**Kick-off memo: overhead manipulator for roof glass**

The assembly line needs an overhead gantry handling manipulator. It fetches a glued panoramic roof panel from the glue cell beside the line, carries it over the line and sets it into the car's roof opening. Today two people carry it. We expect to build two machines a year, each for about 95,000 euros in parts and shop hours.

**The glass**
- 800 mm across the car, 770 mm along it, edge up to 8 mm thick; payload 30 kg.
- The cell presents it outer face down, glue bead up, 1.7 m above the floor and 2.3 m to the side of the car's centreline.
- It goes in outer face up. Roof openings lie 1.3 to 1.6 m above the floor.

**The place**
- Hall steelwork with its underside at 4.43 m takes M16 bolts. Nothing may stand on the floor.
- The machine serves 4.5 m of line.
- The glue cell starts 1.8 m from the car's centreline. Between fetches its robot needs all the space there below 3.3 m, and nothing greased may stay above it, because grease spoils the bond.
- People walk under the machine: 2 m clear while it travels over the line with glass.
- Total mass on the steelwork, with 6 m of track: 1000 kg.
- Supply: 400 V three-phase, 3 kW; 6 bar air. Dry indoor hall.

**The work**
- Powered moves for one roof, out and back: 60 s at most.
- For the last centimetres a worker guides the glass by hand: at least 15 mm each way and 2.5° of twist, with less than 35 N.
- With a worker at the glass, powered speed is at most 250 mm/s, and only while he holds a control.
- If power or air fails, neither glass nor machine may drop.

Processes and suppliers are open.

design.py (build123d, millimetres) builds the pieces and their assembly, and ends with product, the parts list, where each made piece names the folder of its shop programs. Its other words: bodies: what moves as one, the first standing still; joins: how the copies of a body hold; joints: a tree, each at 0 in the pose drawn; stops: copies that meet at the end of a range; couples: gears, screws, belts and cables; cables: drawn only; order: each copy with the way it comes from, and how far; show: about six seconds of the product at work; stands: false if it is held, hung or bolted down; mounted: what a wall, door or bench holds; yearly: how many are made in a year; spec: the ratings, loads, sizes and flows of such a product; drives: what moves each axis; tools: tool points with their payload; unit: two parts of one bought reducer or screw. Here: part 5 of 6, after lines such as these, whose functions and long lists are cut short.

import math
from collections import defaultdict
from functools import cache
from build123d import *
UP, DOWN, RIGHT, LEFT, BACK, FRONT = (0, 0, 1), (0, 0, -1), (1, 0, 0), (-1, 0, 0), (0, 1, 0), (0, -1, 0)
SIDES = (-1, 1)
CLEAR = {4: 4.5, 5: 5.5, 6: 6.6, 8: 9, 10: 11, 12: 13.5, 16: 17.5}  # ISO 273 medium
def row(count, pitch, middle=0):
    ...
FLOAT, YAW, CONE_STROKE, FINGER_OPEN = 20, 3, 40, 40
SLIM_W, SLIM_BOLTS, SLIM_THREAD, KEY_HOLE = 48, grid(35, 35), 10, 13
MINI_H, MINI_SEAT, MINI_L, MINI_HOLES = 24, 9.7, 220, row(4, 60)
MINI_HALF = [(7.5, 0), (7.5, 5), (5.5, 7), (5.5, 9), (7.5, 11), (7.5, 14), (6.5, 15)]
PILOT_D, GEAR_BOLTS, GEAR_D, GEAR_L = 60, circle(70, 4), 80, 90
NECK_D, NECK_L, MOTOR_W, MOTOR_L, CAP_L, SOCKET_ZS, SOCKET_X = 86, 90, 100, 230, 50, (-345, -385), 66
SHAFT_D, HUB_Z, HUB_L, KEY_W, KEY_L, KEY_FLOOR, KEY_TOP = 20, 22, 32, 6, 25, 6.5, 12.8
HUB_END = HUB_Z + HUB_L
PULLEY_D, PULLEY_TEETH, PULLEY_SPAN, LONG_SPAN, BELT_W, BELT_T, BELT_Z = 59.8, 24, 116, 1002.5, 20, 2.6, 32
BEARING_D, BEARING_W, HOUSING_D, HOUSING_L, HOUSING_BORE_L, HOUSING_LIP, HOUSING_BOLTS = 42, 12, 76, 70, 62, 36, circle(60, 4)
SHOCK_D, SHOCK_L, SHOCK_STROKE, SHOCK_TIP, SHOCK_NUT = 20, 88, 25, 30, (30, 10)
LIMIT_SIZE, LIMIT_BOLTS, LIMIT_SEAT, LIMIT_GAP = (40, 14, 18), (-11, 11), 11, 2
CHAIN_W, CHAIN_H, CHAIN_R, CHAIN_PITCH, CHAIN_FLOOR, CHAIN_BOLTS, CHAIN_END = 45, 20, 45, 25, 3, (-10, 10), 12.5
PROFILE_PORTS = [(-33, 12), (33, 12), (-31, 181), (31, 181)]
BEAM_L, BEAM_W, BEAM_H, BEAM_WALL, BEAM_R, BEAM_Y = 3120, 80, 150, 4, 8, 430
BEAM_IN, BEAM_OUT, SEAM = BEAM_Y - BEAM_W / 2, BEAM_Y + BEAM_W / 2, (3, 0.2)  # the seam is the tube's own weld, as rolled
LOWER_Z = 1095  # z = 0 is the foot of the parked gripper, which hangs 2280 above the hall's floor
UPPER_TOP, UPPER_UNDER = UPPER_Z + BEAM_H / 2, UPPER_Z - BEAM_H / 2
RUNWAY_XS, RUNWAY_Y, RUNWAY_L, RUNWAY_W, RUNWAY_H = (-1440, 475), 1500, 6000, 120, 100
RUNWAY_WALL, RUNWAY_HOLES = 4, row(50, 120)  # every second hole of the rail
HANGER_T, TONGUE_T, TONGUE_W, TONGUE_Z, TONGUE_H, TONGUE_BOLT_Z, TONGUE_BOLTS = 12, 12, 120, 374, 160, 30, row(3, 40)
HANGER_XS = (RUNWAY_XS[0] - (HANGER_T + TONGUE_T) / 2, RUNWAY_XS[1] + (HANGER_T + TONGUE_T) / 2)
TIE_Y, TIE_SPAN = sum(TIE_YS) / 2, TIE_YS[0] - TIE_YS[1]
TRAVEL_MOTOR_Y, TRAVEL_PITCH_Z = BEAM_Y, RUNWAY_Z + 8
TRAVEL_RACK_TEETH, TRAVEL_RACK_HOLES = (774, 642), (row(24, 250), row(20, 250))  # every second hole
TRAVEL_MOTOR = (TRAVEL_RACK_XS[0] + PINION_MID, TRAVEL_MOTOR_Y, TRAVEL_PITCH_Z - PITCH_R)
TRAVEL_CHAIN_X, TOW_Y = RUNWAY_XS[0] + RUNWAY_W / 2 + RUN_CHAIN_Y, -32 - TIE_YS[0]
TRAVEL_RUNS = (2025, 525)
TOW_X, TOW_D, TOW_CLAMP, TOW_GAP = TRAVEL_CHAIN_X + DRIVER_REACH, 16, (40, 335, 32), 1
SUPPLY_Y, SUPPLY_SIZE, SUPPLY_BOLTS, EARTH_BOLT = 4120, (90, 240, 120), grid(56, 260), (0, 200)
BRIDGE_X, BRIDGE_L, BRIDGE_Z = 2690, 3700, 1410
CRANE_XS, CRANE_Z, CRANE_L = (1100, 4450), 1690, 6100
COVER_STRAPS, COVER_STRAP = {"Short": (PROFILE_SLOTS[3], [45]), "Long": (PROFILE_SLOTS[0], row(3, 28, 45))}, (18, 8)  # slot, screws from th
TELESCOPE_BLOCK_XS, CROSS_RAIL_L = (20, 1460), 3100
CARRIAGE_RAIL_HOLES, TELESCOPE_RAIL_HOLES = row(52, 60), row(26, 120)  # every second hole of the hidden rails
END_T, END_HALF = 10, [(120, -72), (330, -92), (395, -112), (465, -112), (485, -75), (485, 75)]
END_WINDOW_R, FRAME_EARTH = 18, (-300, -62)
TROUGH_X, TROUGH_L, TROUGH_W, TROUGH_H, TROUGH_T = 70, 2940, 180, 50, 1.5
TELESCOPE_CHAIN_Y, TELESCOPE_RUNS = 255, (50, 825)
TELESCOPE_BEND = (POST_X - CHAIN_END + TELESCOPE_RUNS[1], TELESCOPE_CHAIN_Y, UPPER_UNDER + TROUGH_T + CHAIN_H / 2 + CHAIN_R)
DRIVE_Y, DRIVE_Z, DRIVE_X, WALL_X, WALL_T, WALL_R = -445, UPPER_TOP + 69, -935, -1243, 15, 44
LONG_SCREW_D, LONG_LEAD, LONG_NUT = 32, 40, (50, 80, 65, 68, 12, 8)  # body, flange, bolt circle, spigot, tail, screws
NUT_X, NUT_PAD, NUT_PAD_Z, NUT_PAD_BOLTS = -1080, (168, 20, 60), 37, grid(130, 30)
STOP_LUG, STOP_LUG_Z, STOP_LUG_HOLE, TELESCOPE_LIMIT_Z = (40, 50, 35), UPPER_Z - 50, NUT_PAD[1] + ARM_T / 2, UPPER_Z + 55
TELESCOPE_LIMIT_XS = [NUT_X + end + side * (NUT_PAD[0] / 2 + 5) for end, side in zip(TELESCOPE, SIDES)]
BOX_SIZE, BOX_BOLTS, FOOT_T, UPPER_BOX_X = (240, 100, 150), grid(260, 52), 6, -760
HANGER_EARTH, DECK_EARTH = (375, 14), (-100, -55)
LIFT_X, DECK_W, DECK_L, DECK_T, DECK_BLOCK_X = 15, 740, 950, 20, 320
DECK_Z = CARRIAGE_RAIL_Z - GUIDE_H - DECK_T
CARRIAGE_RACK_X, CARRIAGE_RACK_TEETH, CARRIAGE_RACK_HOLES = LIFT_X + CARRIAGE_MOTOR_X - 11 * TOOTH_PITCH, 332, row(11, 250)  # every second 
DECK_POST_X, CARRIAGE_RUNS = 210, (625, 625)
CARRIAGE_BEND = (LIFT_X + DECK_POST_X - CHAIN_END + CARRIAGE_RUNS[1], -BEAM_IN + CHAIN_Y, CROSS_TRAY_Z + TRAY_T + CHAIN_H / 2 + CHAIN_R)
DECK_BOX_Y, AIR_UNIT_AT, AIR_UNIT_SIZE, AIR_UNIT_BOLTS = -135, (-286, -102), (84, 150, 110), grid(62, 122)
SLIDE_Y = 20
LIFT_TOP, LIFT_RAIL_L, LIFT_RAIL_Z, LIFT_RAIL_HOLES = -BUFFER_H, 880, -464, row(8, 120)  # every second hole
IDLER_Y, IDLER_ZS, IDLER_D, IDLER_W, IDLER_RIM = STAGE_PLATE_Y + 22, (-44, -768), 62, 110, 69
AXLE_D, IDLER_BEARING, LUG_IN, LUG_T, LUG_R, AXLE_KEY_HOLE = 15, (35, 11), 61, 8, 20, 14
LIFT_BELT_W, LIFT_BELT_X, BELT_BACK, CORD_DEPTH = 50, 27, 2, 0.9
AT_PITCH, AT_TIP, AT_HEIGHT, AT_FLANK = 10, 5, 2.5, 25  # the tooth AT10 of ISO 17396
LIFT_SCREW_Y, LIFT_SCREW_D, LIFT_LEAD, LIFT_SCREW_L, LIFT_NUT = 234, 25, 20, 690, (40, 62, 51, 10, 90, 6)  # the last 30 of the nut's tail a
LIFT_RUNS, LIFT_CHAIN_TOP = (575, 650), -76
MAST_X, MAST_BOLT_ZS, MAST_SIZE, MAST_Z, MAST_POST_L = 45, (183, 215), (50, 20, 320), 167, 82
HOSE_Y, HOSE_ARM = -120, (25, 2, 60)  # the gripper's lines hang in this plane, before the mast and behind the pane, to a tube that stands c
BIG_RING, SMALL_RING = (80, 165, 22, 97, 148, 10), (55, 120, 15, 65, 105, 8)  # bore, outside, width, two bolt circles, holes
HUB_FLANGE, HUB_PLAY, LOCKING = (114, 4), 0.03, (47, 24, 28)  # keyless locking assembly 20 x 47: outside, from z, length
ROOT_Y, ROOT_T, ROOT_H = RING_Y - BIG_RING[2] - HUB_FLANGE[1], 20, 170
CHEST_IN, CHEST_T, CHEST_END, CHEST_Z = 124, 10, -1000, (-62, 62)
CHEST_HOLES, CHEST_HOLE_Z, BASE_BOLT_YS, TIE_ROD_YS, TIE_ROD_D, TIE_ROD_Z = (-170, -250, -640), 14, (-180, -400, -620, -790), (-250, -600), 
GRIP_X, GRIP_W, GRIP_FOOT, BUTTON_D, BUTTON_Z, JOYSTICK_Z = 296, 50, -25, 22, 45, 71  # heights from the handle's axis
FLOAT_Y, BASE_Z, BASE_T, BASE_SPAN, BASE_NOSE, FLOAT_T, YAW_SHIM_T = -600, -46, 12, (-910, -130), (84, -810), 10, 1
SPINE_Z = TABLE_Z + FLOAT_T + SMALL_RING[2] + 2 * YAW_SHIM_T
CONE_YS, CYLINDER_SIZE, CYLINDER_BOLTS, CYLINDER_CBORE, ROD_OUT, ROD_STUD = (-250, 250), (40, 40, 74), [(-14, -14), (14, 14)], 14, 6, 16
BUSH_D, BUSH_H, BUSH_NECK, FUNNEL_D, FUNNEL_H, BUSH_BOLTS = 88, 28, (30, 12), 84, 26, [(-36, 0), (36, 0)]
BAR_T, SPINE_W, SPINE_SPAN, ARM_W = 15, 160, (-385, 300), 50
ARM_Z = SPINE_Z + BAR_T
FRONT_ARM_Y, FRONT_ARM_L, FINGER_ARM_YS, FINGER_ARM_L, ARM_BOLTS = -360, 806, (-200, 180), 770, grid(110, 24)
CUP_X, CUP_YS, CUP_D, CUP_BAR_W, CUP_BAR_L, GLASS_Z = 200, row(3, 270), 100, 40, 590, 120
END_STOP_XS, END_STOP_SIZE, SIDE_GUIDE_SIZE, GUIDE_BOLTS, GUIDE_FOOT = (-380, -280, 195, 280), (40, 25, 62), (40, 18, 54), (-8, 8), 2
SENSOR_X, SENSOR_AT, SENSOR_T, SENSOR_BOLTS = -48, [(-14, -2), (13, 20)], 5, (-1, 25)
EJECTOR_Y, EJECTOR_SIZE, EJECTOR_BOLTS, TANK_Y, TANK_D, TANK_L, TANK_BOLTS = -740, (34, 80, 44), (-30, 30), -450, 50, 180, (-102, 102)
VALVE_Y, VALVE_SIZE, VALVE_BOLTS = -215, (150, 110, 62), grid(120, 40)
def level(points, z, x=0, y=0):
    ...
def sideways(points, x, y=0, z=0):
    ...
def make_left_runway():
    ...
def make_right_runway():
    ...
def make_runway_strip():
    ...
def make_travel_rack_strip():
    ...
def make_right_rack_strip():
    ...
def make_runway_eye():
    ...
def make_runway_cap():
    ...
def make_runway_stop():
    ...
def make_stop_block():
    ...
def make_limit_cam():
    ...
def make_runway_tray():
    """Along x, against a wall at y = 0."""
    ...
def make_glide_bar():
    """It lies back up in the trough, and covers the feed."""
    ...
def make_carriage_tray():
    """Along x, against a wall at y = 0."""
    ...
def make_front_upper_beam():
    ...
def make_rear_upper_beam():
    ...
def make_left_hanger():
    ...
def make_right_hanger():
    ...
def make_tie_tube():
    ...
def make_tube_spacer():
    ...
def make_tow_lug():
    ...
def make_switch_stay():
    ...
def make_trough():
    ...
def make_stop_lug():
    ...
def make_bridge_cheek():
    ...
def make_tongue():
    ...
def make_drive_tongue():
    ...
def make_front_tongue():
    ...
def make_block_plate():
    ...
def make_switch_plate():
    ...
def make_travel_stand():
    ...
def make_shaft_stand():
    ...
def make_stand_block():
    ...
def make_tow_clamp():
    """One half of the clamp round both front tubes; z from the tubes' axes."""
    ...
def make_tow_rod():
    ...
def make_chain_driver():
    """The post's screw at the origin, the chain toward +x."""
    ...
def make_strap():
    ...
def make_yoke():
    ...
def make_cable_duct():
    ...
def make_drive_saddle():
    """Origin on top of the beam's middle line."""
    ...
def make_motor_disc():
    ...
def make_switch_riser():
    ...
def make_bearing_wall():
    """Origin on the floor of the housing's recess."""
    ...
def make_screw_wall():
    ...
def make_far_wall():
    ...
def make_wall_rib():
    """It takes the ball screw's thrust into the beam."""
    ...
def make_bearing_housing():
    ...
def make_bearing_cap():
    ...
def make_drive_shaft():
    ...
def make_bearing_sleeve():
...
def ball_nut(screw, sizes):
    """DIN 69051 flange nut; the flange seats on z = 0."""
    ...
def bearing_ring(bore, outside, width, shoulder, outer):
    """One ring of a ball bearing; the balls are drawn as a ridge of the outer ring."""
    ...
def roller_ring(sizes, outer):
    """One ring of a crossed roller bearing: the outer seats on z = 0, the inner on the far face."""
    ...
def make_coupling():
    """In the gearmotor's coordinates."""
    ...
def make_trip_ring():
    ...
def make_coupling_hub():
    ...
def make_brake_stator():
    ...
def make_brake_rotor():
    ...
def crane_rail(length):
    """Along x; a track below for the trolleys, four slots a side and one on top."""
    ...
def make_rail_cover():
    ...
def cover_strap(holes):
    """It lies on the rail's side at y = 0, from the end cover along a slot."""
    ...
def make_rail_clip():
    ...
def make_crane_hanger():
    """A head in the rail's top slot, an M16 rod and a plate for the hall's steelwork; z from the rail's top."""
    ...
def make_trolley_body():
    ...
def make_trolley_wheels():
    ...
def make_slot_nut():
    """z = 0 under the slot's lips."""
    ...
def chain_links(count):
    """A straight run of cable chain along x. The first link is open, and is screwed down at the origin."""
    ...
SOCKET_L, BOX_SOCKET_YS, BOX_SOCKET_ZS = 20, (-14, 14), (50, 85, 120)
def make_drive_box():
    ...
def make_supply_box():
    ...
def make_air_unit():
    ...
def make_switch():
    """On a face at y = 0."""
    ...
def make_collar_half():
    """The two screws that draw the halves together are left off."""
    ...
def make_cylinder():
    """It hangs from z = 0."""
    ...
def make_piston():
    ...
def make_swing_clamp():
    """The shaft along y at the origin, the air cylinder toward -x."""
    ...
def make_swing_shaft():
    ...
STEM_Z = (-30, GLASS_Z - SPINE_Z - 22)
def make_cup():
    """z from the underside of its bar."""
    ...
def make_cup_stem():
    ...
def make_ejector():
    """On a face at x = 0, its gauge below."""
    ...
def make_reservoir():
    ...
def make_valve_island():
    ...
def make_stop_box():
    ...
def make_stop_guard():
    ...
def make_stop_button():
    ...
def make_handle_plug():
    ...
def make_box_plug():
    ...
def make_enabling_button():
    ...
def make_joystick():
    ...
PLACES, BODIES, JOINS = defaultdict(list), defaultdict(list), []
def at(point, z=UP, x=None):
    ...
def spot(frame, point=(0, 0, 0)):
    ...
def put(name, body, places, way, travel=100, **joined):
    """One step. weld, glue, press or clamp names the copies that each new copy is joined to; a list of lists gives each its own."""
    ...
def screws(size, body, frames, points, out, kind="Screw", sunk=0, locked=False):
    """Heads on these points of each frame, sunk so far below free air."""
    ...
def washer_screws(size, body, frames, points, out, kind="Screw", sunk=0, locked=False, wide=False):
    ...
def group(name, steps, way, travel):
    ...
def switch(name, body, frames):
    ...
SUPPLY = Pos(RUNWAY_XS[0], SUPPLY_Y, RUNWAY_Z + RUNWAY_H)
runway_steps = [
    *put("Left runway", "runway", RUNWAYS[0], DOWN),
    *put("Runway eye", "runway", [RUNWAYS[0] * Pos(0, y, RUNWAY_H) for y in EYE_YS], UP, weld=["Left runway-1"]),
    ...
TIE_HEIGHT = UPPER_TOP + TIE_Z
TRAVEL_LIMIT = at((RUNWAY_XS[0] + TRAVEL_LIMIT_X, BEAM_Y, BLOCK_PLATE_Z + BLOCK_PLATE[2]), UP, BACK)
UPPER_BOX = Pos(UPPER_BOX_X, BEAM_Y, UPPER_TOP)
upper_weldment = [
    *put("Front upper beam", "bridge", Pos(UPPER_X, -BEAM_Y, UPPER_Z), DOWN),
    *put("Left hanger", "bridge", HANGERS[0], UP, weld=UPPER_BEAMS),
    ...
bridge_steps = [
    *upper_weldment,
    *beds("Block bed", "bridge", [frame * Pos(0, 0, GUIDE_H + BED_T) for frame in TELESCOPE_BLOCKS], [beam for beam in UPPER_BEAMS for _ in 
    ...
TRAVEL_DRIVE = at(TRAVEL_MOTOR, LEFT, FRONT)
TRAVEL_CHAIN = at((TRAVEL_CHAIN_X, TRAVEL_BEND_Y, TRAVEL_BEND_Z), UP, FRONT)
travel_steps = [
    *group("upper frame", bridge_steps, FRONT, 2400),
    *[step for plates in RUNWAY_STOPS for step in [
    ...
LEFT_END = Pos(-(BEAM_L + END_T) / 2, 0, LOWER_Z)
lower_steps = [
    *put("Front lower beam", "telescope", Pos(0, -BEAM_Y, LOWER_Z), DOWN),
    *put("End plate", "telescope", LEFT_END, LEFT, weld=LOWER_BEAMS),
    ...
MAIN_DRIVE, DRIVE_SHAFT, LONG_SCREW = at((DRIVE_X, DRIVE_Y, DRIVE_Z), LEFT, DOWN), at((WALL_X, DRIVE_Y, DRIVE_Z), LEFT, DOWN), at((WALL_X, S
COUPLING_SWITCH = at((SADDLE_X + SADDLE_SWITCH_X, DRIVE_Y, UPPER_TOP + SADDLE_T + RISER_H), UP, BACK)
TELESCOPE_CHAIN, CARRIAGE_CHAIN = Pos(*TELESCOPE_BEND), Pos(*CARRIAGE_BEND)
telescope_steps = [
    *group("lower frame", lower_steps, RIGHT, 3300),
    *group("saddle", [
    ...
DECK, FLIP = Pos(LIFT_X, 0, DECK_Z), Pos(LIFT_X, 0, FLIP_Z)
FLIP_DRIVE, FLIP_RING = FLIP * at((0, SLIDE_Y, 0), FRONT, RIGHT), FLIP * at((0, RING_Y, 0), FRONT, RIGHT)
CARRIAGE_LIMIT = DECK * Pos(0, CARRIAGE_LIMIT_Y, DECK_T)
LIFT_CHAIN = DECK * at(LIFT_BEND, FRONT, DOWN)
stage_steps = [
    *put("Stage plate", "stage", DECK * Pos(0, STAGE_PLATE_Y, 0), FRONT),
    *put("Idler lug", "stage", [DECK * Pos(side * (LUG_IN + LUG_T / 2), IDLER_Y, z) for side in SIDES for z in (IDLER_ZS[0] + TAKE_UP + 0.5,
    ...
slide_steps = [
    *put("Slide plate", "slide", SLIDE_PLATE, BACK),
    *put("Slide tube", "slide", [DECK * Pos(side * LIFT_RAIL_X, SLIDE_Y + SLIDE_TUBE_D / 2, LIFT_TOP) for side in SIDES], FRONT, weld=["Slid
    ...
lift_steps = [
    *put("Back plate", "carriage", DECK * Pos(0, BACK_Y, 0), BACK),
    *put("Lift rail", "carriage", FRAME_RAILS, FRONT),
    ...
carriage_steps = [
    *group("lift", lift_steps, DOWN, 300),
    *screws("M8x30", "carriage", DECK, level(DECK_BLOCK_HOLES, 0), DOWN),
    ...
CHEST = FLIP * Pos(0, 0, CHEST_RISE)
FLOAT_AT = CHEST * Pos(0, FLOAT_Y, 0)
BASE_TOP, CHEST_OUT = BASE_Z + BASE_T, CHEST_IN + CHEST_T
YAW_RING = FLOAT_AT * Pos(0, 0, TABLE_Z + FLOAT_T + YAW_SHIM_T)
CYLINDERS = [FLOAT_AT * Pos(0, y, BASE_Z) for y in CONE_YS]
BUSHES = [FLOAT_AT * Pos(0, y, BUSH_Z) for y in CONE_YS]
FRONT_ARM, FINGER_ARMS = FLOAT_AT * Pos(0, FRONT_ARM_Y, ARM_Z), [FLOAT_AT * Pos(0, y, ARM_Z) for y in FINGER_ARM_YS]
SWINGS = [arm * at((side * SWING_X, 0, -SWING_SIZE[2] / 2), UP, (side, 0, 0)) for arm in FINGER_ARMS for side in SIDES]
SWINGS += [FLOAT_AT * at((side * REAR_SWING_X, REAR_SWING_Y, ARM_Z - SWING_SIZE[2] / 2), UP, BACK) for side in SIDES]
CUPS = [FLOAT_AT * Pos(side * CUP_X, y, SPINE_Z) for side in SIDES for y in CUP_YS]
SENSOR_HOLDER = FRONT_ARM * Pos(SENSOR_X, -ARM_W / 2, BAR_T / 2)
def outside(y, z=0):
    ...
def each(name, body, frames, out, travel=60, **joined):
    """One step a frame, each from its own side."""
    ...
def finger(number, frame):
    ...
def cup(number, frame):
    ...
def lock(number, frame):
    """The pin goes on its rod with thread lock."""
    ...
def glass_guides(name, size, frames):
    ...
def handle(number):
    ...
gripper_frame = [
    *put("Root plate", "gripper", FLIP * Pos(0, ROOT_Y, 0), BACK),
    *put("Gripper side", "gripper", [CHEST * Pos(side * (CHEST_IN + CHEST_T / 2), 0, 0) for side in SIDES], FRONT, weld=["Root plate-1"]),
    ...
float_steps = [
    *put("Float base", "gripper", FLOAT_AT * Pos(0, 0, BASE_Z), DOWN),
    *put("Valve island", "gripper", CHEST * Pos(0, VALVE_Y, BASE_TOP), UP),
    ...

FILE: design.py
cup_frame = [
    *put("Spine", "cup frame", FLOAT_AT * Pos(0, 0, SPINE_Z), DOWN),
    *put("Cone bush", "cup frame", BUSHES, DOWN, 30),
    *washer_screws("M6x25", "cup frame", BUSHES, level(BUSH_BOLTS, BUSH_H + BAR_T), UP),
    *put("Front arm", "cup frame", FRONT_ARM, UP),
    *put("Finger arm", "cup frame", FINGER_ARMS[0], UP),
    *put("Rear arm", "cup frame", FINGER_ARMS[1], UP),
    *screws("M6x30", "cup frame", [FRONT_ARM, *FINGER_ARMS], level(ARM_BOLTS, BAR_T), UP),
    *put("Cup bar", "cup frame", [FLOAT_AT * Pos(side * CUP_X, 0, SPINE_Z) for side in SIDES], DOWN),
    *screws("M6x30", "cup frame", FINGER_ARMS, [(side * CUP_X, 0, BAR_T) for side in SIDES], UP),
    *[step for k, frame in enumerate(SWINGS) for step in finger(k + 1, frame)],
    *[step for k, frame in enumerate(CUPS) for step in cup(k + 1, frame)],
    *glass_guides("End stop", END_STOP_SIZE, [FRONT_ARM * Pos(x, -ARM_W / 2, BAR_T / 2) for x in END_STOP_XS]),
    *glass_guides("Side guide", SIDE_GUIDE_SIZE, [FRONT_ARM * at((side * FRONT_ARM_L / 2, 8, BAR_T / 2), UP, (0, side, 0)) for side in SIDES]),
    *put("Sensor holder", "cup frame", SENSOR_HOLDER, FRONT, 30),
    *screws("M4x12", "cup frame", SENSOR_HOLDER, [(x, -SENSOR_T, 0) for x in SENSOR_BOLTS], FRONT),
    *switch("Body sensor", "cup frame", [SENSOR_HOLDER * Pos(x, -SENSOR_T, z) for x, z in SENSOR_AT]),
]

gripper_steps = [
    *group("gripper frame", gripper_frame, FRONT, 100),
    *screws("M5x35", "gripper", FLIP_RING, level(ring_bolts(BIG_RING, False), BIG_RING[2] + HUB_FLANGE[1] + ROOT_T), UP),
    *group("float", float_steps, UP, 130),
    *[step for side in SIDES for step in screws("M6x25", "gripper", CHEST, [(side * CHEST_OUT, y, BASE_BOLT_Z) for y in BASE_BOLT_YS], (side, 0, 0))],
    *lock(1, CYLINDERS[0]),
    *lock(2, CYLINDERS[1]),
    *each("Side grommet", "gripper", [frame * at((-CHEST_T, 0, 0), RIGHT) for frame in outside(CHEST_HOLES[1], CHEST_HOLE_Z)], UP, 20),
    *each("Ejector", "gripper", outside(EJECTOR_Y), RIGHT),
    *screws("M5x45", "gripper", outside(EJECTOR_Y), [(EJECTOR_SIZE[0], y, 0) for y in EJECTOR_BOLTS], RIGHT),
    *each("Vacuum reservoir", "gripper", outside(TANK_Y), RIGHT),
    *screws("M5x12", "gripper", outside(TANK_Y), [(4, y, 0) for y in TANK_BOLTS], RIGHT),
    *put("Inner yaw shim", "cup frame", YAW_RING * Pos(0, 0, SMALL_RING[2]), UP),
    *group("cup frame", cup_frame, UP, 100),
    *screws("M5x25", "cup frame", YAW_RING, level(ring_bolts(SMALL_RING, False), SMALL_RING[2] + YAW_SHIM_T + BAR_T), UP),
    *handle(1),
    *handle(2),
]


def placed(name, piece):
    return [place * piece for place in PLACES[name]]


if __name__ == "__main__":
    assembly = Compound(children=[
        *placed("Left runway", make_left_runway()),  # Left runway
        *placed("Runway eye", make_runway_eye()),  # Runway eye
        *placed("Right runway", make_right_runway()),  # Right runway
        *placed("Runway strip", make_runway_strip()),  # Runway strip
        *placed("Travel rack strip", make_travel_rack_strip()),  # Travel rack strip
        *placed("Right rack strip", make_right_rack_strip()),  # Right rack strip
        *placed("Runway cap", make_runway_cap()),  # Runway cap
        *placed("Limit cam", make_limit_cam()),  # Limit cam
        *placed("Runway rail bed", rail_bed(RUNWAY_L, RUNWAY_HOLES)),  # Runway rail bed
        *placed("Runway rail", rail(RUNWAY_L, RUNWAY_HOLES)),  # Runway rail
        *placed("Travel rack", rack(TRAVEL_RACK_TEETH[0], TRAVEL_RACK_HOLES[0])),  # Travel rack
        *placed("Right rack", rack(TRAVEL_RACK_TEETH[1], TRAVEL_RACK_HOLES[1])),  # Right rack
        *placed("Runway tray", make_runway_tray()),  # Runway tray
        *placed("Glide bar", make_glide_bar()),  # Glide bar
        *placed("Wide washer M5", washer(*WASHERS["Wide washer M5"])),  # Wide washer M5
        *placed("Supply box", make_supply_box()),  # Supply box
        *placed("Lock washer M5", washer(*WASHERS["Lock washer M5"])),  # Lock washer M5
        *placed("Earth screw M5x12", cap_screw(5, 12)),  # Earth screw M5x12
        *placed("Crane runway", crane_rail(CRANE_L)),  # Crane runway
        *placed("Crane hanger", make_crane_hanger()),  # Crane hanger
        *placed("Front upper beam", make_front_upper_beam()),  # Front upper beam
        *placed("Left hanger", make_left_hanger()),  # Left hanger
        *placed("Rear upper beam", make_rear_upper_beam()),  # Rear upper beam
        *placed("Tie tube", make_tie_tube()),  # Tie tube
        *placed("Tube spacer", make_tube_spacer()),  # Tube spacer
        *placed("Switch stay", make_switch_stay()),  # Switch stay
        *placed("Right hanger", make_right_hanger()),  # Right hanger
        *placed("Tow lug", make_tow_lug()),  # Tow lug
        *placed("Trough", make_trough()),  # Trough
        *placed("Stop lug", make_stop_lug()),  # Stop lug
        *placed("Screw wall", make_screw_wall()),  # Screw wall
        *placed("Wall rib", make_wall_rib()),  # Wall rib
        *placed("Far wall", make_far_wall()),  # Far wall
        *placed("Bridge cheek", make_bridge_cheek()),  # Bridge cheek
        *placed("Block bed", bed(62, SLIM_W, SLIM_BOLTS)),  # Block bed
        *placed("Slim block", make_slim_block()),  # Slim block
        *placed("Shock absorber", make_shock_absorber()),  # Shock absorber

        *placed("Thin nut M20", hex_nut(SHOCK_D, *SHOCK_NUT)),  # Thin nut M20
        *placed("Limit switch", make_limit_switch()),  # Limit switch
        *placed("Buffer", make_buffer()),  # Buffer
        *placed("Tongue", make_tongue()),  # Tongue
        *placed("Block plate", make_block_plate()),  # Block plate
        *placed("Switch plate", make_switch_plate()),  # Switch plate
        *placed("Flange block", guide_block(8)),  # Flange block
        *placed("Drive tongue", make_drive_tongue()),  # Drive tongue
        *placed("Front tongue", make_front_tongue()),  # Front tongue
        *placed("Bridge profile", crane_rail(BRIDGE_L)),  # Bridge profile
        *placed("Rail clip", make_rail_clip()),  # Rail clip
        *placed("Slot nut", make_slot_nut()),  # Slot nut
        *placed("Rail cover", make_rail_cover()),  # Rail cover
        *placed("Short cover strap", cover_strap(COVER_STRAPS["Short"][1])),  # Short cover strap
        *placed("Long cover strap", cover_strap(COVER_STRAPS["Long"][1])),  # Long cover strap
        *placed("Trolley wheels", make_trolley_wheels()),  # Trolley wheels
        *placed("Trolley body", make_trolley_body()),  # Trolley body
        *placed("Yoke", make_yoke()),  # Yoke
        *placed("Nut M16", hex_nut(16, 24, 14.8)),  # Nut M16
        *placed("Strap", make_strap()),  # Strap
        *placed("Cable duct", make_cable_duct()),  # Cable duct
        *placed("Drive box", make_drive_box()),  # Drive box
        *placed("Lock nut M6", make_lock_nut()),  # Lock nut M6
        *placed("Zone switch", make_switch()),  # Zone switch
        *placed("Collar half", make_collar_half()),  # Collar half
        *placed("Runway stop", make_runway_stop()),  # Runway stop
        *placed("Stand block", make_stand_block()),  # Stand block
        *placed("Travel stand", make_travel_stand()),  # Travel stand
        *placed("Shaft stand", make_shaft_stand()),  # Shaft stand
        *placed("Line shaft", make_line_shaft()),  # Line shaft
        *placed("Rack drive motor", make_motor_housing()),  # Rack drive motor
        *placed("Rack drive stator", make_motor_stator()),  # Rack drive stator
        *placed("Rack drive gear case", make_gear_case()),  # Rack drive gear case
        *placed("Rack drive rotor", make_motor_rotor()),  # Rack drive rotor
        *placed("Rack drive gear output", make_gear_output()),  # Rack drive gear output
        *placed("Key", make_key()),  # Key
        *placed("Pinion", make_pinion()),  # Pinion
        *placed("End washer", make_end_washer()),  # End washer
        *placed("Tow clamp", make_tow_clamp()),  # Tow clamp
        *placed("Tow rod", make_tow_rod()),  # Tow rod
        *placed("Nut M8", hex_nut(8, 13, 6.8)),  # Nut M8
        *placed("Chain driver", make_chain_driver()),  # Chain driver
        *placed("Chain end link", chain_links(1)),  # Chain end link
        *placed("Sunk screw M4x10, thread lock", sunk_screw(10)),  # Sunk screw M4x10, thread lock
        *placed("Nut M4", hex_nut(4, 7, 3.2)),  # Nut M4
        *placed("Front lower beam", make_front_lower_beam()),  # Front lower beam
        *placed("End plate", make_end_plate()),  # End plate
        *placed("Rear lower beam", make_rear_lower_beam()),  # Rear lower beam
        *placed("Telescope strip", make_telescope_strip()),  # Telescope strip
        *placed("Carriage strip", make_carriage_strip()),  # Carriage strip
        *placed("Carriage rack strip", make_carriage_rack_strip()),  # Carriage rack strip
        *placed("Nut pad", make_nut_pad()),  # Nut pad
        *placed("Frame post", make_frame_post()),  # Frame post
        *placed("Edge trim", make_edge_trim()),  # Edge trim
        *placed("Telescope rail bed", rail_bed(CROSS_RAIL_L, TELESCOPE_RAIL_HOLES)),  # Telescope rail bed
        *placed("Carriage rail bed", rail_bed(CROSS_RAIL_L, CARRIAGE_RAIL_HOLES)),  # Carriage rail bed
        *placed("Telescope rail", rail(CROSS_RAIL_L, TELESCOPE_RAIL_HOLES)),  # Telescope rail
        *placed("Carriage rail", rail(CROSS_RAIL_L, CARRIAGE_RAIL_HOLES)),  # Carriage rail
        *placed("Carriage rack", rack(CARRIAGE_RACK_TEETH, CARRIAGE_RACK_HOLES)),  # Carriage rack
        *placed("Cam strip", make_cam_strip()),  # Cam strip
        *placed("Carriage tray", make_carriage_tray()),  # Carriage tray
        *placed("Drive saddle", make_drive_saddle()),  # Drive saddle
        *placed("Motor disc", make_motor_disc()),  # Motor disc
        *placed("Bearing wall", make_bearing_wall()),  # Bearing wall
        *placed("Switch riser", make_switch_riser()),  # Switch riser
        *placed("Coupling switch", make_limit_switch()),  # Coupling switch
        *placed("Bearing housing", make_bearing_housing()),  # Bearing housing
        *placed("Spindle bearing outer ring", bearing_ring(SHAFT_D, BEARING_D, BEARING_W, 27, True)),  # Spindle bearing outer ring
        *placed("Spindle bearing inner ring", bearing_ring(SHAFT_D, BEARING_D, BEARING_W, 27, False)),  # Spindle bearing inner ring
        *placed("Bearing sleeve", make_bearing_sleeve()),  # Bearing sleeve
        *placed("Washer M6", washer(*WASHERS["Washer M6"])),  # Washer M6
        *placed("Nut arm", make_nut_arm()),  # Nut arm
        *placed("Nut shim", make_nut_shim()),  # Nut shim
        *placed("Nut block", make_nut_block()),  # Nut block
        *placed("Telescope ball nut", ball_nut(LONG_SCREW_D, LONG_NUT)),  # Telescope ball nut
        *placed("Telescope ball screw", make_telescope_screw()),  # Telescope ball screw
        *placed("Far bearing outer ring", bearing_ring(SHAFT_D, BEARING_D, BEARING_W, 27, True)),  # Far bearing outer ring
        *placed("Far bearing inner ring", bearing_ring(SHAFT_D, BEARING_D, BEARING_W, 27, False)),  # Far bearing inner ring
        *placed("Circlip", make_circlip()),  # Circlip
        *placed("Bearing cap", make_bearing_cap()),  # Bearing cap
        *placed("Drive shaft", make_drive_shaft()),  # Drive shaft
        *placed("Safety coupling", make_coupling()),  # Safety coupling
        *placed("Coupling hub", make_coupling_hub()),  # Coupling hub
        *placed("Trip ring", make_trip_ring()),  # Trip ring
        *placed("Telescope drive motor", make_motor_housing()),  # Telescope drive motor
        *placed("Telescope drive stator", make_motor_stator()),  # Telescope drive stator
        *placed("Telescope drive gear case", make_gear_case()),  # Telescope drive gear case
        *placed("Telescope drive rotor", make_motor_rotor()),  # Telescope drive rotor
        *placed("Telescope drive gear output", make_gear_output()),  # Telescope drive gear output
        *placed("Hub sleeve", make_hub_sleeve()),  # Hub sleeve
        *placed("Pulley", make_pulley()),  # Pulley
        *placed("Drive belt", belt(PULLEY_SPAN, PULLEY_D, BELT_T, BELT_W)),  # Drive belt
        *placed("Telescope belt", make_telescope_belt()),  # Telescope belt
        *placed("Roller stud", make_roller_stud()),  # Roller stud
        *placed("Tension roller", make_tension_roller()),  # Tension roller
        *placed("Washer M10", washer(*WASHERS["Washer M10"])),  # Washer M10
        *placed("Nut M10", hex_nut(10, 16, 8.4)),  # Nut M10
        *placed("Stage plate", make_stage_plate()),  # Stage plate
        *placed("Idler lug", make_idler_lug()),  # Idler lug
        *placed("Stage tube", make_stage_tube()),  # Stage tube
        *placed("Nut plate", make_nut_plate()),  # Nut plate
        *placed("Block pad", make_block_pad()),  # Block pad
        *placed("Lift rail", rail(LIFT_RAIL_L, LIFT_RAIL_HOLES)),  # Lift rail
        *placed("Guide block", guide_block(CLEAR[6])),  # Guide block
        *placed("Lift ball nut", ball_nut(LIFT_SCREW_D, LIFT_NUT)),  # Lift ball nut
        *placed("Idler", make_idler()),  # Idler
        *placed("Idler bearing outer ring", bearing_ring(AXLE_D, *IDLER_BEARING, 21.6, True)),  # Idler bearing outer ring
        *placed("Idler bearing inner ring", bearing_ring(AXLE_D, *IDLER_BEARING, 21.6, False)),  # Idler bearing inner ring
        *placed("Idler axle", make_idler_axle()),  # Idler axle
        *placed("Axle spacer", make_axle_spacer()),  # Axle spacer
        *placed("Slide plate", make_slide_plate()),  # Slide plate
        *placed("Slide tube", make_slide_tube()),  # Slide tube
        *placed("Head plate", make_head_plate()),  # Head plate
        *placed("Clamp block", make_clamp_block()),  # Clamp block
        *placed("Belt clamp", make_belt_clamp()),  # Belt clamp
        *placed("Anchor post", make_anchor_post()),  # Anchor post
        *placed("Strain sensor", make_switch()),  # Strain sensor
        *placed("Mast post", make_mast_post()),  # Mast post
        *placed("Hose mast", make_hose_mast()),  # Hose mast
        *placed("Mast cap", make_mast_cap()),  # Mast cap
        *placed("Back plate", make_back_plate()),  # Back plate
        *placed("Side plate", make_side_plate()),  # Side plate
        *placed("Wing", make_wing()),  # Wing
        *placed("Cross rod", make_cross_rod()),  # Cross rod
        *placed("Carriage plate", make_carriage_plate()),  # Carriage plate
        *placed("Chain block", make_chain_block()),  # Chain block
        *placed("Carriage post", make_carriage_post()),  # Carriage post
        *placed("Lift ball screw", make_lift_screw()),  # Lift ball screw
        *placed("Anchor plate", make_anchor_plate()),  # Anchor plate
        *placed("Lift belt", make_lift_belt()),  # Lift belt
        *placed("Motor flange", make_motor_flange()),  # Motor flange
        *placed("Wide washer M6", washer(*WASHERS["Wide washer M6"])),  # Wide washer M6
        *placed("Plate grommet", grommet(DECK_T)),  # Plate grommet
        *placed("Screw drive motor", make_motor_housing()),  # Screw drive motor
        *placed("Screw drive stator", make_motor_stator()),  # Screw drive stator
        *placed("Screw drive gear case", make_gear_case()),  # Screw drive gear case
        *placed("Screw drive rotor", make_motor_rotor()),  # Screw drive rotor
        *placed("Screw drive gear output", make_gear_output()),  # Screw drive gear output
        *placed("Brake pillar", make_brake_pillar()),  # Brake pillar
        *placed("Brake stator", make_brake_stator()),  # Brake stator
        *placed("Brake rotor", make_brake_rotor()),  # Brake rotor
        *placed("Air service unit", make_air_unit()),  # Air service unit
        *placed("Lift chain run", chain_links(LIFT_RUNS[1] // CHAIN_PITCH)),  # Lift chain run
        *placed("Turnover drive motor", make_motor_housing()),  # Turnover drive motor
        *placed("Turnover drive stator", make_motor_stator()),  # Turnover drive stator
        *placed("Turnover drive gear case", make_gear_case()),  # Turnover drive gear case
        *placed("Turnover drive rotor", make_motor_rotor()),  # Turnover drive rotor
        *placed("Turnover drive gear output", make_gear_output(keyed=False)),  # Turnover drive gear output
        *placed("Ring spacer", make_ring_spacer()),  # Ring spacer
        *placed("Turnover bearing outer ring", roller_ring(BIG_RING, True)),  # Turnover bearing outer ring
        *placed("Turnover bearing inner ring", roller_ring(BIG_RING, False)),  # Turnover bearing inner ring
        *placed("Overrun pin", make_overrun_pin()),  # Overrun pin
        *placed("Carriage stand", make_carriage_stand()),  # Carriage stand
        *placed("Stop block", make_stop_block()),  # Stop block
        *placed("Root plate", make_root_plate()),  # Root plate
        *placed("Gripper side", make_gripper_side()),  # Gripper side
        *placed("Tie rod", make_tie_rod()),  # Tie rod
        *placed("Nose plate", make_nose_plate()),  # Nose plate
        *placed("Hose arm", make_hose_arm()),  # Hose arm
        *placed("Handle", make_handle()),  # Handle
        *placed("Handle box", make_handle_box()),  # Handle box
        *placed("Handle plate", make_handle_plate()),  # Handle plate
        *placed("Handle plug", make_handle_plug()),  # Handle plug
        *placed("Enabling button", make_enabling_button()),  # Enabling button
        *placed("Joystick", make_joystick()),  # Joystick
        *placed("Button nut", washer(BUTTON_D, 28, 6)),  # Button nut
        *placed("Box plug", make_box_plug()),  # Box plug
        *placed("Turnover hub", make_turnover_hub()),  # Turnover hub
        *placed("Locking assembly", make_locking_assembly()),  # Locking assembly
        *placed("Stop button box", make_stop_box()),  # Stop button box
        *placed("Stop button guard", make_stop_guard()),  # Stop button guard
        *placed("Stop button", make_stop_button()),  # Stop button
        *placed("Float base", make_float_base()),  # Float base
        *placed("Valve island", make_valve_island()),  # Valve island
        *placed("Float rail", rail(MINI_L, MINI_HOLES, MINI_HALF, 4, MINI_SEAT)),  # Float rail
        *placed("Float block", make_float_block()),  # Float block
        *placed("Float plate", make_float_plate()),  # Float plate
        *placed("Stop pin", make_stop_pin()),  # Stop pin
        *placed("Float table", make_float_table()),  # Float table
        *placed("Outer yaw shim", make_outer_yaw_shim()),  # Outer yaw shim
        *placed("Inner yaw shim", make_inner_yaw_shim()),  # Inner yaw shim
        *placed("Yaw bearing outer ring", roller_ring(SMALL_RING, True)),  # Yaw bearing outer ring
        *placed("Yaw bearing inner ring", roller_ring(SMALL_RING, False)),  # Yaw bearing inner ring
        *placed("Spine", make_spine()),  # Spine
        *placed("Cone bush", make_cone_bush()),  # Cone bush
        *placed("Front arm", make_front_arm()),  # Front arm
        *placed("Finger arm", make_finger_arm()),  # Finger arm
        *placed("Rear arm", make_rear_arm()),  # Rear arm
        *placed("Cup bar", make_cup_bar()),  # Cup bar
        *placed("Swing clamp", make_swing_clamp()),  # Swing clamp
        *placed("Swing clamp shaft", make_swing_shaft()),  # Swing clamp shaft
        *placed("Finger lever", make_finger_lever()),  # Finger lever
        *placed("Finger pad", make_finger_pad()),  # Finger pad
        *placed("Suction cup", make_cup()),  # Suction cup
        *placed("Cup stem", make_cup_stem()),  # Cup stem
        *placed("Thin nut M12", hex_nut(12, 18, 6)),  # Thin nut M12
        *placed("End stop", make_end_stop()),  # End stop
        *placed("Side guide", make_side_guide()),  # Side guide
        *placed("Sensor holder", make_sensor_holder()),  # Sensor holder
        *placed("Body sensor", make_switch()),  # Body sensor
        *placed("Lock cylinder", make_cylinder()),  # Lock cylinder
        *placed("Lock piston", make_piston()),  # Lock piston
        *placed("Lock cone", make_lock_cone()),  # Lock cone
        *placed("Lock guide", make_lock_guide()),  # Lock guide
        *placed("Side grommet", grommet(CHEST_T)),  # Side grommet
        *placed("Ejector", make_ejector()),  # Ejector
        *placed("Vacuum reservoir", make_reservoir()),  # Vacuum reservoir
        *placed("Screw M4x8, thread lock", cap_screw(4, 8)),  # Screw M4x8, thread lock
        *placed("Screw M4x12", cap_screw(4, 12)),  # Screw M4x12
        *placed("Screw M4x16", cap_screw(4, 16)),  # Screw M4x16
        *placed("Screw M4x20", cap_screw(4, 20)),  # Screw M4x20
        *placed("Screw M5x10, thread lock", cap_screw(5, 10)),  # Screw M5x10, thread lock
        *placed("Screw M5x12", cap_screw(5, 12)),  # Screw M5x12
        *placed("Screw M5x16", cap_screw(5, 16)),  # Screw M5x16
        *placed("Screw M5x20", cap_screw(5, 20)),  # Screw M5x20
        *placed("Screw M5x20, thread lock", cap_screw(5, 20)),  # Screw M5x20, thread lock
        *placed("Screw M5x25, thread lock", cap_screw(5, 25)),  # Screw M5x25, thread lock
        *placed("Screw M5x25", cap_screw(5, 25)),  # Screw M5x25
        *placed("Screw M5x35", cap_screw(5, 35)),  # Screw M5x35
        *placed("Screw M5x45", cap_screw(5, 45)),  # Screw M5x45
        *placed("Screw M5x80", cap_screw(5, 80)),  # Screw M5x80
        *placed("Screw M6x12, thread lock", cap_screw(6, 12)),  # Screw M6x12, thread lock
        *placed("Screw M6x20", cap_screw(6, 20)),  # Screw M6x20
        *placed("Screw M6x25", cap_screw(6, 25)),  # Screw M6x25
        *placed("Screw M6x30", cap_screw(6, 30)),  # Screw M6x30
        *placed("Screw M6x35", cap_screw(6, 35)),  # Screw M6x35
        *placed("Screw M6x40", cap_screw(6, 40)),  # Screw M6x40
        *placed("Screw M6x45", cap_screw(6, 45)),  # Screw M6x45
        *placed("Screw M6x110", cap_screw(6, 110)),  # Screw M6x110
        *placed("Screw M8x10, thread lock", cap_screw(8, 10)),  # Screw M8x10, thread lock
        *placed("Screw M8x16", cap_screw(8, 16)),  # Screw M8x16
        *placed("Screw M8x20", cap_screw(8, 20)),  # Screw M8x20
        *placed("Screw M8x20, thread lock", cap_screw(8, 20)),  # Screw M8x20, thread lock
        *placed("Screw M8x25", cap_screw(8, 25)),  # Screw M8x25
        *placed("Screw M8x25, thread lock", cap_screw(8, 25)),  # Screw M8x25, thread lock
        *placed("Screw M8x30", cap_screw(8, 30)),  # Screw M8x30
        *placed("Screw M8x35", cap_screw(8, 35)),  # Screw M8x35
        *placed("Screw M8x40", cap_screw(8, 40)),  # Screw M8x40
        *placed("Screw M8x70", cap_screw(8, 70)),  # Screw M8x70
        *placed("Screw M8x80, thread lock", cap_screw(8, 80)),  # Screw M8x80, thread lock
        *placed("Screw M10x30", cap_screw(10, 30)),  # Screw M10x30
        *placed("Screw M10x40", cap_screw(10, 40)),  # Screw M10x40
        *placed("Screw M12x25", cap_screw(12, 25)),  # Screw M12x25
        *placed("Screw M12x30", cap_screw(12, 30)),  # Screw M12x30
    ])

YELLOW, BLACK_PAINT, DARK_PAINT, GREY_PAINT, RED_PAINT = "#e6b400 paint", "#151515 paint", "#35332f paint", "#6f7577 paint", "#8f1418 paint"
STEEL, ALUMINIUM, ACETAL, BRASS = "mild steel S235", "aluminium 6061-T6", "acetal (POM)", "brass C360"
PITCH = {4: 0.7, 5: 0.8, 6: 1, 8: 1.25, 10: 1.5, 12: 1.75, 16: 2, 20: 1.5, 22: 1}


def made(names, material, finish):
    return {name: {"folder": name.lower().replace(" ", "_"), "material": material, "finish": finish} for name in names.split(", ")}


def bought(name, finish="steel", material="steel", grams=None, threads=None):
    return {"bought": name, "finish": finish, "material": material, **({"grams": grams} if grams else {}), **({"threads": threads} if threads else {})}


def tapped(size, points, out, depth, male=False):
    return [{"male": male, "d": size, "pitch": PITCH[size], "from": list(p), "to": [v - depth * w for v, w in zip(p, out)]} for p in points]


def gearmotor_parts(kind, ratio, keyed=True):
    name = f"servo gearmotor 400 V 1 kW 3.2 N m 3000 rpm with 24 V brake 7 N m, winding temperature sensor, multi-turn absolute safety encoder and planetary gearbox {ratio}:1" + ", plain shaft" * (not keyed)
    return {f"{kind} motor": bought(name, RED_PAINT, "aluminium", 2300), f"{kind} stator": bought(name, "copper", "steel", 2400), f"{kind} rotor": bought(name, grams=1500),
            f"{kind} gear case": bought(name, "aluminium", grams=1500, threads=tapped(6, level(GEAR_BOLTS, 0), UP, 16)),
            f"{kind} gear output": bought(name, grams=700, threads=tapped(8, [(0, 0, HUB_END - 1)] * keyed, UP, 20))}


def ring_parts(kind, name, inner=None):
    return {f"{kind} outer ring": bought(name), f"{kind} inner ring": bought(name, threads=inner)}


def crane_profile(length):
    ports = [thread for out in (LEFT, RIGHT) for thread in tapped(6, sideways(PROFILE_PORTS, out[0] * length / 2), out, 20)]
    return bought(f"aluminium crane rail 190 x 80, {length} long", "aluminium", "aluminium", threads=ports)


def slide(name, on, moves, point, axis, ends, **more):
    return {"name": name, "type": "slide", "on": on, "moves": moves, "at": list(point), "axis": list(axis), "range": list(ends), **more}


def hinge(name, on, frame, axis, moves=None, **more):
    return {"name": name, "type": "hinge", "on": on, "moves": moves or name, "at": spot(frame), "axis": list(axis), **more}


def stops(joint, ends, pairs):
    return [{"joint": joint, "at": end, "between": list(pair)} for end, pair in zip(ends, pairs)]


def geared(axis, kind, number, ratio, drive=None):
    return {"follows": f"{axis} rotor", "drive": drive or f"{axis} output", "ratio": ratio, "between": [f"{kind} rotor-{number}", f"{kind} gear output-{number}"], "unit": True}


def servo(joint, kind, number, rated, peak, speed):
    return {"joint": joint, "by": [f"{kind} stator-{number}", f"{kind} rotor-{number}"], "rated": rated, "peak": peak, "speed": speed, "brake": True}


LONG_SET, LIFT_SET, COUPLING = "ball screw 32 x 40 with flange nut", "ball screw 25 x 20 with flange nut and safety nut", "safety coupling 20 / 20, 24 N m, with a steel trip ring"
BRAKE, TROLLEY, CYLINDER = "spring-applied holding brake size 16, 24 V 38 W 32 N m", "crane trolley 600 kg", "compact air cylinder 25 x 40, 6 bar, with end sensors"
SWING, CUP, STOP = "toggle clamp with pneumatic cylinder, 25 mm bore, 6 bar, 25 N m; locks past centre and holds 75 N m without air; with end sensors", "ribbed suction cup 100 on a stem M12, G1/4", "emergency stop button 40, 24 V, two channels, in a box"
TENSIONER, EPOXY, FINGERS = "belt tension roller 40 x 26 on ball bearings, stud M10", "steel-filled epoxy levelling compound", [f"finger {k + 1}" for k in range(len(SWINGS))]
UNLOCKED = {"lock 1": -CONE_STROKE, "lock 2": -CONE_STROKE}
CONE = ["Lock cone-1", "Cone bush-1"]
PER_MM, IDLER_PITCH_R = 180 / math.pi, IDLER_D / 2 + AT_HEIGHT + CORD_DEPTH

ORANGE, GREEN, GREEN_YELLOW, BLUE, BLACK, CHAIN_BLACK = "#f0581e rubber", "#3c8a2e rubber", "#7ab82a rubber", "#1c6fd0 plastic", "black rubber", "#26282a plastic"
POWER, SIGNAL, AIR, HOSE, LEAD = (9, ORANGE, 45), (7, GREEN, 45), (8, BLUE, 45), (6, BLUE, 22), (4, BLACK, 20)  # diameter, finish, bend radius
EARTH, BUS = (5, GREEN_YELLOW, 20), (10, GREEN, 45)
TRUNK, MOTOR_PAIR, LANES = (POWER, BUS, AIR), (POWER, SIGNAL), (-12, 0, 12)


def cable(kind, *legs):
    """legs: (body, corners). It runs straight from corner to corner, and round each of them."""
    d, finish, radius = kind
    corners = [(body, Vector(*point)) for body, points in legs for point in points]
    through = [(*corners[0], (corners[1][1] - corners[0][1]).normalized())]
    for k, (body, point) in enumerate(corners[1:-1], 1):
        into, out = point - corners[k - 1][1], corners[k + 1][1] - point
        reach = min(radius * math.tan(math.radians(into.get_angle(out)) / 2), into.length / (1.1 if k == 1 else 2), out.length / (1.1 if k == len(corners) - 2 else 2))
        through += [(body, point + way.normalized() * side * reach, way.normalized()) for side, way in zip(SIDES, (into, out))]
    through.append((*corners[-1], (corners[-1][1] - corners[-2][1]).normalized()))
    through = [b for a, b in zip([None] + through, through) if a is None or (a[1] - b[1]).length > 1]
    return {"d": d, "finish": finish, "through": [[body, [round(v, 1) for v in point], [round(v, 3) for v in way]] for body, point, way in through]}


def bend(frame, lane):
    """The corners of a cable chain's bend, from the lower run to the upper."""
    return [spot(frame, (CHAIN_R, lane, z)) for z in (-CHAIN_R, CHAIN_R)]


def chain_bands(frame, runs, lower, middle, upper, stiff=1):
    """The links that bend are drawn as two bands."""
    return [cable((CHAIN_H, CHAIN_BLACK, CHAIN_R), (lower, [spot(frame, (CHAIN_PITCH - runs[0], y, -CHAIN_R))]), (middle, bend(frame, y)),
                  (upper, [spot(frame, (min(stiff * CHAIN_PITCH - runs[1], -2), y, CHAIN_R))])) for y in row(2, CHAIN_W - CHAIN_H)]


def mouth(frame, runs, lane, upper):
    return spot(frame, (-runs[upper], lane, CHAIN_R if upper else -CHAIN_R))


def socket(box, end, y, z, lead=55):
    """From a drive box's socket outward."""
    return [spot(box, (end * (BOX_SIZE[0] / 2 + SOCKET_L + out), BOX_SOCKET_YS[y], BOX_SOCKET_ZS[z])) for out in (0, lead)]


def plug(drive, k, lead=50):
    """Into a motor's power (0) or encoder (1) socket."""
    return [spot(drive, (SOCKET_X + out, 0, SOCKET_ZS[k])) for out in (lead, 0)]


def via(points, **moves):
    """Goes on from the last point along x, y and z in the order given."""
    for axis, value in moves.items():
        points = points + [[value if name == axis[0] else v for name, v in zip("xyz", points[-1])]]
    return points


def travel_trunk(k, lane):
    """From the supply box into the trough's far end and under the glide bar; from the chain down between the tubes."""
    start = [spot(SUPPLY, (row(3, 26)[k], -SUPPLY_SIZE[1] / 2 - SOCKET_L - out, 70)) for out in (0, 60 + 14 * k)]
    end = mouth(TRAVEL_CHAIN, TRAVEL_RUNS, lane, False)
    start = via(start, x=end[0], z=end[2], y=end[1])
    down = via([mouth(TRAVEL_CHAIN, TRAVEL_RUNS, lane, True)], y=TOW_Y + 140 - lane, x=TOW_X + 45 + lane, z=TIE_HEIGHT + 45, y2=TIE_Y - lane)
    return [("runway", start), ("bridge", bend(TRAVEL_CHAIN, lane) + down)]


def cross_trunk(lane):
    """Through the telescope's chain, aside until it is clear of the trough, down and round the left end plate, and through the carriage's chain."""
    round_end = via([mouth(TELESCOPE_CHAIN, TELESCOPE_RUNS, lane, True)], x=-BEAM_L / 2 - 70 - lane, y=BEAM_IN - TROUGH_W - 50, z=LOWER_Z + lane, y2=CARRIAGE_BEND[1] + lane, x2=NUT_X - 300)
    round_end += [(NUT_X - 150, CARRIAGE_BEND[1] + lane, CARRIAGE_BEND[2] - CHAIN_R), mouth(CARRIAGE_CHAIN, CARRIAGE_RUNS, lane, False)]
    return [("bridge", [mouth(TELESCOPE_CHAIN, TELESCOPE_RUNS, lane, False)]), ("telescope", bend(TELESCOPE_CHAIN, lane) + round_end),
            ("carriage", bend(CARRIAGE_CHAIN, lane) + via([mouth(CARRIAGE_CHAIN, CARRIAGE_RUNS, lane, True)], x=LIFT_X + DECK_POST_X - 52 + lane, y=-240 + lane, x2=LIFT_X))]


def lift_trunk(start, lane, side):
    """Down through the carriage plate and the lift's chain, then up and aside on the slide."""
    top = mouth(LIFT_CHAIN, LIFT_RUNS, lane, True)
    over = via([mouth(LIFT_CHAIN, LIFT_RUNS, lane, False)], z=DECK_Z - 25, x=top[0] + side * 62)
    return [("carriage", start + [(*top[:2], start[-1][2]), top, spot(LIFT_CHAIN, (-2, lane, CHAIN_R))]), ("stage", bend(LIFT_CHAIN, lane)[::-1]), ("slide", over)]


def over_belt(end, k):
    """From drive box 1 over the telescope's belt, to a point beside the left hanger."""
    return via(socket(UPPER_BOX, -1, 1, k, 130 - 18 * k), z=DRIVE_Z + 110 + 14 * k, y=TIE_Y - 40 - 14 * k, x=end[0], z2=end[2], y2=end[1])


def telescope_motor_cable(k):
    """Down into the front beam, through two of its holes and back inside it, out of its left end and across to the drive box."""
    low, front = 16 * k, -BEAM_Y - BEAM_W / 2 - 18
    inside = [(-470, -440, 1275 - low), (-430, front, 1285 - low), (-335, front, 1275 - low), (-300, -430 - low, 1300), (-235, -412 - low, 1300), (-235, -412 - low, 1225), (-1540, -425 - low, 1225)]
    loop = [[(-1650, -440, 1210), (-1680, -480, 1275), (-1580, front, 1342), (-1400, front, 1362), (-1380, -420, 1380)],
            [(-1625, -445, 1215), (-1615, -500, 1210), (-1490, front, 1315), (-1400, front, 1355), (-1355, -430, 1380)]][k]
    return cable(MOTOR_PAIR[k], ("bridge", plug(MAIN_DRIVE, k, 85 + low)[::-1] + inside + loop[:-1] + over_belt(loop[-1], k)[::-1]))


def gripper_line(kind, side, fixed, floating=()):
    """Points for the right side; the last ones ride on the cup frame."""
    return cable(kind, *[(body, [spot(CHEST, (side * x, y, z)) for x, y, z in points]) for body, points in (("gripper", fixed), ("cup frame", floating))])


LOWER_BOX, DECK_TOP = DECK * Pos(0, DECK_BOX_Y, DECK_T), DECK_Z + DECK_T
AIR_PORTS = [spot(DECK, (AIR_UNIT_AT[0], AIR_UNIT_AT[1] + side * (AIR_UNIT_SIZE[1] / 2 - 10), DECK_T + 45)) for side in SIDES]
SERVICE_LEAD = [(-1405, -420, 1382), (-1380, -500, 1395), (-1330, -505, 1370), (-1240, -505, 1120), (-1228, -505, 945), (-1244, -505, 880)]
SERVICE_PLUG_END = (-1259, -505, 820)  # an M23 plug hangs on it
SPUR_X = 12 - BEAM_L / 2
SERVICE_SPUR = [(SPUR_X, CARRIAGE_BEND[1] + LANES[0], LOWER_Z + LANES[0]), (SPUR_X, -330, 1160), (SPUR_X, -118, 1160), (SPUR_X, -124, 1020)]
SPUR_PLUG_END = (SPUR_X, -131, 955)  # an M17 plug hangs on it
SWITCH_LEAD = [(-1045, -484, 1388), (-1012, -484, 1365), (-975, -482, 1340), (-908, -482, 1326), (-850, -482, 1340), (-815, -482, 1364), (-780, -466, 1370), (-570, -466, 1368)]
VALVE_FRONT, VALVE_REAR, VALVE_SIDE, HOSE_Z = VALVE_Y - VALVE_SIZE[1] / 2, VALVE_Y + VALVE_SIZE[1] / 2, VALVE_SIZE[0] / 2, BASE_TOP + 10
EJECTOR_X, EJECTOR_REAR = CHEST_OUT + EJECTOR_SIZE[0] / 2, EJECTOR_Y + EJECTOR_SIZE[1] / 2


def to_mast(lane):
    """Up the hose mast and down through its cap; from there it hangs free to the hose arm, and runs through that to the valve island."""
    x, top, arm = MAST_X - 48 + lane, MAST_Z + MAST_SIZE[2], -CHEST_OUT - HOSE_ARM[2]
    mast_y, hole = MAST_Y - MAST_SIZE[1] / 2, MAST_X - 10 + lane
    up = [(-62 + lane, SLIDE_Y + 35, 260 + lane), (-62 + lane, mast_y, 260 + lane), (x, mast_y, 330), (x, mast_y, top + 70), (hole, HOSE_Y, top + 70), (hole, HOSE_Y, top - 60)]
    inside = [(arm - 100, HOSE_Y, lane), (-30 + 3 * lane, HOSE_Y, lane), (-30 + 3 * lane, VALVE_REAR, lane)]
    return [("slide", [spot(FLIP, p) for p in up]), ("gripper", [spot(FLIP, p) for p in inside])]


def hanging(line):
    """Between the mast's cap and the hose arm it finds its own curve."""
    k = [body for body, _, _ in line["through"]].index("gripper")
    return {**line, "through": line["through"][:k - 1] + line["through"][k + 1:]}


def forward(x):
    """From the valve island along the float's base."""
    return [(x - 50, VALVE_FRONT, HOSE_Z), (x - 50, VALVE_FRONT - 30, HOSE_Z), (x, VALVE_FRONT - 110, HOSE_Z)]


def to_cylinder(x, y, drop, z):
    """Down through a slot of the float's base to a lock cylinder."""
    return [(x, FLOAT_Y + y, z), (x, FLOAT_Y + y, BASE_Z - drop), (CYLINDER_SIZE[0] / 2, FLOAT_Y + y, BASE_Z - drop)]

def to_cup(side, k):
    """To the end cups (k = -1, 1), or over the spine to the other side's middle cup."""
    x, y, over = CUP_X + 22 + 8 * k, FLOAT_Y + CUP_YS[k + 1], FLOAT_Y - 66 + 5 * side
    if k:
        return [(x, y, -3), (CUP_X, y, -3), (CUP_X, y, SPINE_Z + STEM_Z[0])]
    return [(x + 14, over, -3), (x + 14, over, ARM_Z + 12), (-x - 24, over, ARM_Z + 12), (-x - 24, over, -12), (-CUP_X, y, -12), (-CUP_X, y, SPINE_Z + STEM_Z[0])]


def sideways_out(y, z):
    """From the valve island through the gripper's side."""
    return [(VALVE_SIDE, CHEST_HOLES[1] + y, HOSE_Z + 8), (VALVE_SIDE + 20, CHEST_HOLES[1] + y, HOSE_Z + 8), (CHEST_IN - 8, CHEST_HOLES[1] + y, z)]


# Supply: 400 V, fused at 10 A behind a main switch and a type B residual current device, 24 V, fused at 10 A, and air at 6 bar behind a dump valve
# come from the hall's cabinet, which is left out, to the supply box. Left runway, left hanger, lower frame and carriage plate each have an earth screw of their own.
# The orange trunk (4 x 1.5 mm2 with earth) and the green one (2 x 4 mm2 for 24 V, which loses 0.8 V; fieldbus with safety channel) run on to drive box 1 and drive box 2.
# A tee in the orange one feeds a second service plug and the lower frame's earth.
# Drive box 1: travel and telescope motors (2.2 A, 5.1 A peak; orange, with earth and the brake's pair), their encoders (green; the telescope's also carries the coupling switch), their limit switches, zone switch 1, service plug.
# Drive box 2: carriage, lift and turnover motors and their encoders, the lift's second brake (24 V 1.6 A), the carriage's limit switch, zone switch 2, the pressure switch, the valve island (black: 24 V 2 A and fieldbus),
# and the anchor's strain sensors, which stop the lift when the glass bears on the car, or when one belt goes slack.
# Valve island: ejectors, lock cylinders and toggle clamps with their switches, body sensors, enabling buttons, joysticks, and the stop button, whose two channels take the torque off all drives.
# With a worker at the gripper, the joysticks move the axes at a monitored 250 mm/s at most, and only while both enabling buttons are held in their middle position.
# Each ejector feeds the end cups of its own side and the middle cup of the other, so that either circuit alone holds the glass.
# The cables are tied to the end links of their chains; ties and plugs (right-angled at the drive boxes) are left off
CABLES = [
    *chain_bands(TRAVEL_CHAIN, TRAVEL_RUNS, "runway", "bridge", "bridge"),
    *chain_bands(TELESCOPE_CHAIN, TELESCOPE_RUNS, "bridge", "telescope", "telescope"),
    *chain_bands(CARRIAGE_CHAIN, CARRIAGE_RUNS, "telescope", "carriage", "carriage"),
    *chain_bands(LIFT_CHAIN, LIFT_RUNS, "slide", "stage", "carriage", LIFT_RUNS[1] // CHAIN_PITCH),
    *[cable(TRUNK[k], *travel_trunk(k, LANES[k]), ("bridge", via(socket(UPPER_BOX, -1, 0, k, 70 - 16 * k), y=TIE_Y - LANES[k], z=TIE_HEIGHT + 45)[::-1])) for k in (0, 1)],
    *[cable(TRUNK[k], ("bridge", via(socket(UPPER_BOX, 1, 0, k), y=TIE_Y + 14 * k, z=TELESCOPE_BEND[2] - CHAIN_R + 30, x=-1100 - 14 * k) + [(-1100 - 14 * k, TELESCOPE_CHAIN_Y + LANES[k], TELESCOPE_BEND[2] - CHAIN_R)]),
            *cross_trunk(LANES[k]), ("carriage", via(socket(LOWER_BOX, -1, 0, k), y=-240 + LANES[k])[::-1])) for k in (0, 1)],
    cable(AIR, *travel_trunk(2, LANES[2]), ("bridge", [(TOW_X + 45 + LANES[2], TIE_Y - LANES[2], TELESCOPE_BEND[2] - CHAIN_R), (-1150, TELESCOPE_CHAIN_Y + LANES[2], TELESCOPE_BEND[2] - CHAIN_R)]),
          *cross_trunk(LANES[2]), ("carriage", via(AIR_PORTS[:1], y=-240 + LANES[2])[::-1])),
    *[cable(MOTOR_PAIR[k], ("bridge", via(socket(UPPER_BOX, 1, 1, k, 85 + 15 * k), y=TRAVEL_MOTOR_Y - SOCKET_X - 65 + 15 * k, z=TRAVEL_MOTOR[2]) + plug(TRAVEL_DRIVE, k, 65 - 15 * k))) for k in (0, 1)],
    *[telescope_motor_cable(k) for k in (0, 1)],
    cable((10, ORANGE, 120), ("bridge", over_belt(SERVICE_LEAD[0], 2) + SERVICE_LEAD[1:])),
    cable((24, "nickel", 0), ("bridge", [SERVICE_LEAD[-1], SERVICE_PLUG_END])),
    cable((8, ORANGE, 60), ("telescope", SERVICE_SPUR)),
    cable((16, "nickel", 0), ("telescope", [SERVICE_SPUR[-1], SPUR_PLUG_END])),
    cable((3, BLACK, 80), ("bridge", [spot(COUPLING_SWITCH, (-LIMIT_SIZE[0] / 2, 0, 9))] + SWITCH_LEAD + [spot(MAIN_DRIVE, (SOCKET_X - 5, 13, SOCKET_ZS[1]))])),
    cable(EARTH, ("runway", [spot(SUPPLY, (0, y, z)) for y, z in ((SUPPLY_SIZE[1] / 2 + SOCKET_L, 70), (EARTH_BOLT[1] + 50, 70), (EARTH_BOLT[1] + 50, 4), (EARTH_BOLT[1] + 4, 4))])),
    cable(EARTH, ("bridge", via([spot(UPPER_BOX, (-80, -BOX_SIZE[1] / 2, HANGER_EARTH[1]))], y=HANGER_EARTH[0] - 35, x=HANGER_XS[0] + HANGER_T / 2 + 4, y2=HANGER_EARTH[0] - 4))),
    cable(EARTH, ("telescope", via(SERVICE_SPUR[:1], z=LOWER_Z + FRAME_EARTH[1]) + [spot(LEFT_END, (END_T / 2 + 4, FRAME_EARTH[0] - 4, FRAME_EARTH[1]))])),
    cable(LEAD, ("bridge", via([spot(TRAVEL_LIMIT, (-LIMIT_SIZE[0] / 2, 0, 9))], y=TIE_Y + 15, z=TIE_HEIGHT + 150, x=UPPER_BOX_X - 175, z2=UPPER_TOP + BOX_SOCKET_ZS[2], y2=BEAM_Y + BOX_SOCKET_YS[0]) + socket(UPPER_BOX, -1, 0, 2)[:1])),
    *[cable(LEAD, ("bridge", via(socket(UPPER_BOX, 1, 1, 2, 30 - 5 * side), y=BEAM_OUT + 4, z=TELESCOPE_LIMIT_Z, x=x - side * LIMIT_SIZE[0] / 2))) for x, side in zip(TELESCOPE_LIMIT_XS, SIDES)],
    cable(LEAD, ("carriage", via([spot(CARRIAGE_LIMIT, (LIMIT_SIZE[0] / 2, 0, 4))], x=LIFT_X + 84, y=DECK_BOX_Y + BOX_SIZE[1] / 2 + 30, z=DECK_TOP + 45, y2=DECK_BOX_Y + BOX_SIZE[1] / 2))),
